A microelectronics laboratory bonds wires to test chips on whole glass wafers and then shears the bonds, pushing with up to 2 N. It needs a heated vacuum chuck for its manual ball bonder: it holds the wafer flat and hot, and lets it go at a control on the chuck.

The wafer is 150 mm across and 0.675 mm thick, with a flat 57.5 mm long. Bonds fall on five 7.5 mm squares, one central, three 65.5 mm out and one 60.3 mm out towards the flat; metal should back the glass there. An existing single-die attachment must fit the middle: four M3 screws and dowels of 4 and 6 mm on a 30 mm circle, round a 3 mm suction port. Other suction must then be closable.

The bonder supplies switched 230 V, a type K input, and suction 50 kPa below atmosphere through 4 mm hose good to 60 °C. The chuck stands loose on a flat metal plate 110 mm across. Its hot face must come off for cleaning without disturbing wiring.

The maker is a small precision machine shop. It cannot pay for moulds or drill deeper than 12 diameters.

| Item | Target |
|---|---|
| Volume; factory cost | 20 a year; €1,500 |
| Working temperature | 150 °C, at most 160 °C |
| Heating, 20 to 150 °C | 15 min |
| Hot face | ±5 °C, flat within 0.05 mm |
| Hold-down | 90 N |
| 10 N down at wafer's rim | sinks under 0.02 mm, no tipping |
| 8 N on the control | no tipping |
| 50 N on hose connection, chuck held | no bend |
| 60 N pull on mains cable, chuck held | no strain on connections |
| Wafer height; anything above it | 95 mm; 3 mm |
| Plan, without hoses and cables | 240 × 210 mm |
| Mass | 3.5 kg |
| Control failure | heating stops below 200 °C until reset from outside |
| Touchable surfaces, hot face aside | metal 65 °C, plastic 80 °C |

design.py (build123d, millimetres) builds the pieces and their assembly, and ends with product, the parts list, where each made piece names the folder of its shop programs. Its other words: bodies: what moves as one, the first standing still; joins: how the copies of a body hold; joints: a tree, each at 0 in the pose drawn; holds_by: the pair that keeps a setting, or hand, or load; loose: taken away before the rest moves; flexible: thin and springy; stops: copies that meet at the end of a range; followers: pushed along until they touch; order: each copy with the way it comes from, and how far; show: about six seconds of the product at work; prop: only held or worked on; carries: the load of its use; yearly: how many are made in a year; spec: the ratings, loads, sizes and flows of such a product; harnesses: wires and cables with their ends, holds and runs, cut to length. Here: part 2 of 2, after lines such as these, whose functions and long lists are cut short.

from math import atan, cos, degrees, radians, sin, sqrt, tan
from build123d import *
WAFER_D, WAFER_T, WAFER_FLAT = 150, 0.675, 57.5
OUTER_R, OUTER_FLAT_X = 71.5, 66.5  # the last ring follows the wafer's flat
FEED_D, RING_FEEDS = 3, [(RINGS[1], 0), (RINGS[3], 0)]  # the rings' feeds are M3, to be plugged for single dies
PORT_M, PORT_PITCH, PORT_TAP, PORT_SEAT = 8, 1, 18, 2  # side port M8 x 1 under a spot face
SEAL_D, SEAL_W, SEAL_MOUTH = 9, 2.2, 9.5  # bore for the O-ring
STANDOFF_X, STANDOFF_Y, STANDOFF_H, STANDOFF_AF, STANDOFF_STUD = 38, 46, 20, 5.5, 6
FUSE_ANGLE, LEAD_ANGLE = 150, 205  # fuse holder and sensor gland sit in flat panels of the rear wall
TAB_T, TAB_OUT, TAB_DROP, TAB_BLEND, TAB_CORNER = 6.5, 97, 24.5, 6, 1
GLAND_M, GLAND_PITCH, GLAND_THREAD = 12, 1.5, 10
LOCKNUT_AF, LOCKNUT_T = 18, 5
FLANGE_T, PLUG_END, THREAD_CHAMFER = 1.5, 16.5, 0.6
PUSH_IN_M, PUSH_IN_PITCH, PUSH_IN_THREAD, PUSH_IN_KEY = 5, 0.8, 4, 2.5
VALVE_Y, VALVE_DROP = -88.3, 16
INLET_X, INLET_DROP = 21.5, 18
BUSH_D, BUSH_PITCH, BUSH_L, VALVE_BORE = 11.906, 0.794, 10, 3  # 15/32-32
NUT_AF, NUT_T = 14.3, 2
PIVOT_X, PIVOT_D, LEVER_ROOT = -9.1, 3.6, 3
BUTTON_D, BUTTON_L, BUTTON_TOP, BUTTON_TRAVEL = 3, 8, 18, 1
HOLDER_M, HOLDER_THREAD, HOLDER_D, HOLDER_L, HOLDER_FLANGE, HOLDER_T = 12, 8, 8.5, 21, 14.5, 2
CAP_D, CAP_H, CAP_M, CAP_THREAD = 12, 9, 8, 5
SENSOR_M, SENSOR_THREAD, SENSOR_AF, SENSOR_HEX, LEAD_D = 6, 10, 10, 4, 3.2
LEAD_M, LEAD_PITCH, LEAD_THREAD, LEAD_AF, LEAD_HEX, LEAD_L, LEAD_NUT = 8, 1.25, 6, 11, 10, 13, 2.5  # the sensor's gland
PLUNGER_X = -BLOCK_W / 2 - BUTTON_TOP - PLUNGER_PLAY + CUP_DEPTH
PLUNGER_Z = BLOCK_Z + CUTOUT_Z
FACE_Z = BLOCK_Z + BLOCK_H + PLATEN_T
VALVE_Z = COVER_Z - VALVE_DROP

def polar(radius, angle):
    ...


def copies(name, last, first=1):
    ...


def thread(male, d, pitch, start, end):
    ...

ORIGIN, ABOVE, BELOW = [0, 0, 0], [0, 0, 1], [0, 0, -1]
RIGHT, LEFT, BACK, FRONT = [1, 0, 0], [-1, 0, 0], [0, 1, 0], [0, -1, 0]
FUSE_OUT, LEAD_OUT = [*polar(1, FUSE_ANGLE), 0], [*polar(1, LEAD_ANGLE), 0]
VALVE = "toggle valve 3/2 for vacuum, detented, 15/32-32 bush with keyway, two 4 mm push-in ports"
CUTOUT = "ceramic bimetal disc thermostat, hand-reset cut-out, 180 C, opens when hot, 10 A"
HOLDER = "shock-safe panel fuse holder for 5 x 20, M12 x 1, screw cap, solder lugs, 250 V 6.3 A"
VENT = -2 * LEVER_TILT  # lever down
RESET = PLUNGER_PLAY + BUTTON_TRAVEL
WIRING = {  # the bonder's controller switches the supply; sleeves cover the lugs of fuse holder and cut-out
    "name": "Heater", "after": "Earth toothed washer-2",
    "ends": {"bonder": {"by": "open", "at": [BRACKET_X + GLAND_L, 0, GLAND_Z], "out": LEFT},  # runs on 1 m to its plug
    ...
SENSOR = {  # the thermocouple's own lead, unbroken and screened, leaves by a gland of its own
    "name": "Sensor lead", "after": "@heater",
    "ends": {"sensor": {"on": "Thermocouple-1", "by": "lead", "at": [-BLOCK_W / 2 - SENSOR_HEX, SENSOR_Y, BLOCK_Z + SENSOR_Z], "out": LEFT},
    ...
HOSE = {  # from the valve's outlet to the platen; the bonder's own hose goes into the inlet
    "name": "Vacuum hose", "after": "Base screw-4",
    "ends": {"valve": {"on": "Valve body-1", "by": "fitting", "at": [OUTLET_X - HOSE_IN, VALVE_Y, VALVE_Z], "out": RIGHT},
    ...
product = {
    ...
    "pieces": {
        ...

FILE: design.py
        "Reset plunger": {"folder": "reset_plunger", "material": "PEEK", "finish": "beige plastic"},
        # behind shield and air gap the cover reaches 65 C, and 75 C at the cut-out's trip;
        # a hot-surface sign and its words are stencilled on its wall beside the coupling
        "Cover": {"folder": "cover", "material": "PA12", "finish": "#5a5a5a paint"},
        "Cable bracket": {"folder": "cable_bracket", "material": "aluminium 6061-T6", "finish": "#5aa5a5 anodised aluminium"},
        "Side fitting": {"folder": "side_fitting", "material": "titanium grade 5", "finish": "#f0eab0 pvd",  # keeps the hose cool
                         "threads": [thread(True, PORT_M, PORT_PITCH, [0, 0, -PORT_SEAT - SEAL_W], [0, 0, -PLUG_END])]},
        "Push-in fitting": {"bought": "miniature push-in fitting, round body with hexagon socket, M5 with gasket, for 4 mm hose",
                            "material": "brass", "finish": "#f0eab0 brass", "grams": 3,
                            "threads": [thread(True, PUSH_IN_M, PUSH_IN_PITCH, ORIGIN, [0, 0, -PUSH_IN_THREAD])]},
        "Wafer": {"bought": "glass wafer 150 x 0.675", "material": "glass", "finish": "clear", "grams": 27, "prop": True},
        "Valve body": {"bought": VALVE, "material": "brass", "finish": "#b8f0a8 paint", "grams": 55,
                       "threads": [thread(True, BUSH_D, BUSH_PITCH, ORIGIN, [-BUSH_L, 0, 0])]},
        "Valve lever": {"bought": VALVE, "material": "brass", "finish": "#b8f0a8 paint", "grams": 2},
        "Panel nut": {"bought": "thin panel nut 15/32-32, hexagon 14.3, 2 thick, brass", "material": "brass", "finish": "nickel", "grams": 1,
                      "threads": [thread(False, BUSH_D, BUSH_PITCH, ORIGIN, [0, 0, NUT_T])]},
        "Strain relief": {"bought": "cable gland M12 x 1.5 with bend protection, cable 3.5 to 7 mm, nylon", "material": "PA6",
                          "finish": "#38383a plastic", "grams": 7, "threads": [thread(True, GLAND_M, GLAND_PITCH, ORIGIN, [0, 0, -GLAND_THREAD])]},
        "Locknut": {"bought": "gland locknut M12 x 1.5, nylon", "material": "PA6", "finish": "white plastic", "grams": 1,
                    "threads": [thread(False, GLAND_M, GLAND_PITCH, ORIGIN, [0, 0, LOCKNUT_T])]},
        "Cartridge heater": {"bought": "cartridge heater with flexible PTFE leads, 10 by 80 mm, 230 V 250 W",
                             "material": "stainless steel 304", "finish": "stainless steel 304", "grams": 29},
        "Thermocouple": {"bought": "screw-in thermocouple type K, M6 x 10, insulated junction, 1 m screened PTFE lead",
                         "material": "stainless steel 304", "finish": "stainless steel 304", "grams": 5,
                         "threads": [thread(True, SENSOR_M, 1, ORIGIN, [0, 0, -SENSOR_THREAD])]},
        "Sensor gland": {"bought": "brass cable gland M8 x 1.25, cable 2.5 to 4 mm", "material": "brass", "finish": "nickel", "grams": 9,
                         "threads": [thread(True, LEAD_M, LEAD_PITCH, ORIGIN, [0, 0, -LEAD_THREAD])]},
        "Gland nut": {"bought": "gland locknut M8 x 1.25, brass", "material": "brass", "finish": "nickel", "grams": 1,
                      "threads": [thread(False, LEAD_M, LEAD_PITCH, ORIGIN, [0, 0, LEAD_NUT])]},
        "Thermal cut-out": {"bought": CUTOUT, "material": "steatite ceramic", "finish": "white ceramic", "grams": 8},
        "Reset button": {"bought": CUTOUT, "material": "steatite ceramic", "finish": "white ceramic", "grams": 0.2},
        "Fuse": {"bought": "ceramic fuse 5 x 20, T 2 A H, 250 V", "material": "steatite ceramic", "finish": "white ceramic", "grams": 1},
        "Fuse holder": {"bought": HOLDER, "material": "bakelite", "finish": "black plastic", "grams": 4,
                        "threads": [thread(True, HOLDER_M, 1, ORIGIN, [0, 0, -HOLDER_THREAD]),
                                    thread(False, CAP_M, 1, [0, 0, HOLDER_T], [0, 0, HOLDER_T - CAP_THREAD - 1])]},
        "Fuse cap": {"bought": "screw cap of the panel fuse holder", "material": "bakelite", "finish": "black plastic", "grams": 2,
                     "threads": [thread(True, CAP_M, 1, ORIGIN, [0, 0, -CAP_THREAD])]},
        "Holder nut": {"bought": "thin panel nut M12x1, hexagon 14, 2 thick, brass", "material": "brass", "finish": "nickel", "grams": 1,
                       "threads": [thread(False, HOLDER_M, 1, ORIGIN, [0, 0, NUT_T])]},
        "Terminal block": {"bought": "ceramic terminal block, 2 poles, 2.5 mm2, 450 V", "material": "steatite ceramic", "finish": "white ceramic", "grams": 9},
        "Tie mount": {"bought": "screw-down saddle for a 2.5 mm cable tie, heat-stabilised nylon", "material": "PA6 V0",
                      "finish": "white plastic", "grams": 0.3},
        "Grommet": {"bought": "silicone grommet for a 10 mm hole, 10 x 7, 1.5 mm panel", "material": "silicone",
                    "finish": "black rubber", "grams": 0.7},
        "Standoff": {"bought": "male-female hexagon standoff M3 x 20 + 6, 5.5 across flats, stainless", "material": "stainless steel 303",
                     "finish": "stainless steel 304", "grams": 3,
                     "threads": [thread(True, 3, 0.5, ORIGIN, [0, 0, -STANDOFF_STUD]),
                                 thread(False, 3, 0.5, [0, 0, STANDOFF_H], [0, 0, STANDOFF_H - STANDOFF_STUD])]},
        "O-ring": {"bought": "ORING 6.5x1.5", "material": "rubber FKM"},
        "Insert": {"bought": "INSERT M3x4"},
        "Circlip": {"bought": "DIN6799 4", "material": "stainless spring steel 301", "finish": "stainless steel 304", "flexible": True},
        **{name: {"bought": kind, "material": "stainless spring steel 301", "finish": "stainless steel 304", "grams": grams} for name, kind, grams in [
            ("Disc spring", "disc spring 10 x 4.2 x 0.6, 0.85 high, 500 N", 0.3),
            ("Earth toothed washer", "toothed lock washer M4, DIN 6797 A, 4.3 x 8 x 0.5", 0.1),
            ("Panel washer", "toothed lock washer 15/32, 12.1 x 15.2 x 0.5", 0.2),
            ("Earth spring washer", "spring lock washer M4, DIN 7980, square section, 4.1 x 7 x 1.2", 0.2),
            ("Cover spring washer", "spring lock washer M3, DIN 7980, square section, 3.1 x 5.6 x 1", 0.1)]},
        **{name: {"bought": size, "material": "stainless steel 304", "finish": "stainless steel 304"} for name, size in {
            "Housing screw": "ISO10642 M4x14", "Base screw": "ISO4762 M4x30", "Platen screw": "ISO4017 M4x45", "Washer": "ISO7089 M4",
            "Earth screw": "ISO4762 M4x8", "Set screw": "ISO4026 M4x10", "Cover screw": "ISO7380 M3x6", "Dowel": "ISO2338 4x12",
            "Cut-out screw": "ISO4762 M3x5", "Terminal block screw": "ISO4762 M2.5x16", "Tie mount screw": "ISO7380 M3x6"}.items()},
    },
    "bodies": {"frame": ["Base-1"], "lever": ["Valve lever-1"], "wafer": ["Wafer-1"],
               "plunger": ["Reset plunger-1", "Circlip-1"], "button": ["Reset button-1"]},
    "joins": [["Grommet-1", "Housing-1", "snap"], ["Circlip-1", "Reset plunger-1", "snap"],
              *[[dowel, "Heater block-1", "press"] for dowel in copies("Dowel", 2)],
              *[[insert, "Cover-1", "press"] for insert in copies("Insert", 4)]],
    "joints": [
        {"name": "valve", "type": "hinge", "on": "frame", "moves": "lever", "at": [TAB_T / 2 + PIVOT_X, VALVE_Y, VALVE_Z], "axis": BACK,
         "range": [VENT, 0], "holds_by": ["Valve lever-1", "Valve body-1"]},  # by the valve's own detent
        {"name": "load", "type": "slide", "on": "frame", "moves": "wafer", "at": [0, 0, FACE_Z], "axis": ABOVE, "range": [0, 40], "loose": True},
        *[{"name": name, "type": "slide", "on": "frame", "moves": body, "at": [PLUNGER_X, 0, PLUNGER_Z], "axis": RIGHT, "range": [0, end]}
          for name, body, end in [("reset", "plunger", RESET), ("button", "button", BUTTON_TRAVEL)]]],
    "followers": [{"joint": "button", "between": ["Reset button-1", "Reset plunger-1"], "toward": -1}],
    "stops": [*[{"joint": "valve", "at": end, "between": ["Valve lever-1", "Valve body-1"]} for end in (VENT, 0)],
              {"joint": "load", "at": 0, "between": ["Wafer-1", "Platen-1"]},
              {"joint": "reset", "at": 0, "between": ["Circlip-1", "Housing-1"]},
              {"joint": "reset", "at": RESET, "between": ["Reset plunger-1", "Thermal cut-out-1"]}],
    "order": [
        {"group": "fitting", "steps": [
            {"put": ["Side fitting-1"]},
            {"put": ["Push-in fitting-1"], "from": RIGHT, "travel": 10},
            {"put": ["O-ring-1"], "from": LEFT, "travel": 20}]},
        {"group": "platen", "steps": [
            {"put": ["Platen-1"]},
            {"put": ["Centre pin-1"], "from": ABOVE, "travel": 25},
            {"put": ["@fitting"], "from": RIGHT, "travel": 30}]},
        {"group": "heater", "steps": [
            {"put": ["Heater block-1"]},
            {"put": copies("Dowel", 2), "from": ABOVE, "travel": 15},
            {"put": ["Cartridge heater-1"], "from": BACK, "travel": 90},
            {"put": ["Set screw-1"], "from": ABOVE, "travel": 20},
            {"put": ["Thermocouple-1"], "from": LEFT, "travel": 15},
            {"put": ["Thermal cut-out-1", "Reset button-1"], "from": LEFT, "travel": 15},
            {"put": copies("Cut-out screw", 2), "from": LEFT, "travel": 30}]},
        {"group": "cover", "steps": [
            {"put": ["Cover-1"]},
            {"put": copies("Insert", 4), "from": ABOVE, "travel": 30},
            {"put": ["Heat shield-1"], "from": ABOVE, "travel": 30},
            {"put": copies("Cover spring washer", 4), "from": ABOVE, "travel": 30},
            {"put": copies("Cover screw", 4), "from": ABOVE, "travel": 30},
            {"put": ["Valve body-1", "Valve lever-1"], "path": [[BUSH_L + 0.1, 0, 0], [4.5, 0, -2.7], [20, 0, 0], [0, -30, 0]]},
            *[{"put": [copy], "path": [[-4, 0, 0], [-8, 0, 4], [-15, 0, 0], [0, -30, 0]]} for copy in ("Panel washer-1", "Panel nut-1")]]},
        {"put": ["Cable bracket-1"]},
        {"put": ["Strain relief-1"], "from": RIGHT, "travel": 20},
        {"put": ["Locknut-1"], "from": LEFT, "travel": 20},
        {"put": ["Housing-1"], "from": ABOVE, "travel": 20},
        {"put": copies("Housing screw", 2), "from": ABOVE, "travel": 40},
        {"put": ["Grommet-1"], "from": ABOVE, "travel": 30},
        {"put": ["Fuse holder-1"], "from": FUSE_OUT, "travel": 45},
        {"put": ["Holder nut-1"], "path": [[*polar(-30, FUSE_ANGLE), 0], [0, 0, 30]]},
        {"put": ["Sensor gland-1"], "from": LEAD_OUT, "travel": 30},
        {"put": ["Gland nut-1"], "path": [[*polar(-10, LEAD_ANGLE), 0], [0, 0, 30]]},
        {"put": copies("Standoff", 4) + copies("Heat barrier", 4), "from": ABOVE, "travel": 30},
        {"put": copies("Tie mount", 2) + ["Terminal block-1", "Earth toothed washer-1"], "from": ABOVE, "travel": 30},
        {"put": copies("Tie mount screw", 2) + ["Terminal block screw-1"], "from": ABOVE, "travel": 30},
        {"put": ["@heater"], "from": ABOVE, "travel": 30},
        {"put": ["Earth toothed washer-2"], "path": [[10, 0, 0], [0, 0, 30]]},
        *[{"put": [copy], "path": [[10, 0, 0], [0, 0, 30]]} for copy in ("Earth spring washer-2", "Earth screw-2")],
        *[{"put": [copy], "from": ABOVE, "travel": 40} for copy in ("Earth spring washer-1", "Earth screw-1")],
        {"put": ["Reset plunger-1"], "from": LEFT, "travel": 45},
        {"put": ["Circlip-1"], "from": ABOVE, "travel": 30},
        {"put": ["@cover"], "from": ABOVE, "travel": 60},
        {"put": copies("Cover spring washer", 8, 5), "from": ABOVE, "travel": 30},
        {"put": copies("Cover screw", 8, 5), "from": ABOVE, "travel": 30},
        {"put": ["@platen"], "from": ABOVE, "travel": 30},
        *[{"put": layer, "from": BELOW, "travel": 80} for layer in (
            copies("Washer", 4), copies("Disc spring", 4), copies("Disc spring", 8, 5), copies("Platen screw", 4),
            ["Base-1"], copies("Base screw", 4))],  # the base keeps the platen screws captive; a spanner reaches them from the side
        *[{"put": [copy], "from": FUSE_OUT, "travel": 65} for copy in ("Fuse-1", "Fuse cap-1")],
        {"put": ["Wafer-1"], "from": ABOVE, "travel": 20}],
    "harnesses": [WIRING, SENSOR, HOSE],
    "carries": [{"on": ["Platen-1"], "newtons": 10}],
    "spec": {"wafer": WAFER_D, "mates": [["Platen-1", "wafer chuck 150", [0, 0, FACE_Z], ABOVE]],
             "vacuum": ["Platen-1"], "mbar": 500, "range_c": [20, 160], "volts": 230, "watts": 250, "grams": 2900,
             "wetted": ["Platen-1", "Side fitting-1", "Push-in fitting-1", "O-ring-1", "Valve body-1", "Centre pin-1"], "meets": ["air"],
             "hot": {"Cartridge heater-1": 230, "Heater block-1": 160, "Platen-1": 160},
             # the 0.5 bar is suction, and the shut valve vents the platen
             "flows": [{"of": "air", "bar": 0.5, "in": [*RING_FEEDS[0], FACE_Z - 1], "out": [TAB_T / 2 + INLET_X, VALVE_Y, VALVE_Z - INLET_DROP + 1],
                        "open": {"valve": 0}, "shut": {"valve": VENT}, "bore": 2}],
             "loads": [{"on": "Platen-1", "newtons": 10, "way": BELOW, "at": [0, -OUTER_R, FACE_Z]}, {"joint": "valve", "newtons": 10}]},
    "show": [{"move": {"valve": VENT}, "seconds": 1}, {"move": {"load": 40}, "seconds": 2},
             {"move": {"load": 0}, "seconds": 2}, {"move": {"valve": 0}, "seconds": 1}],
}
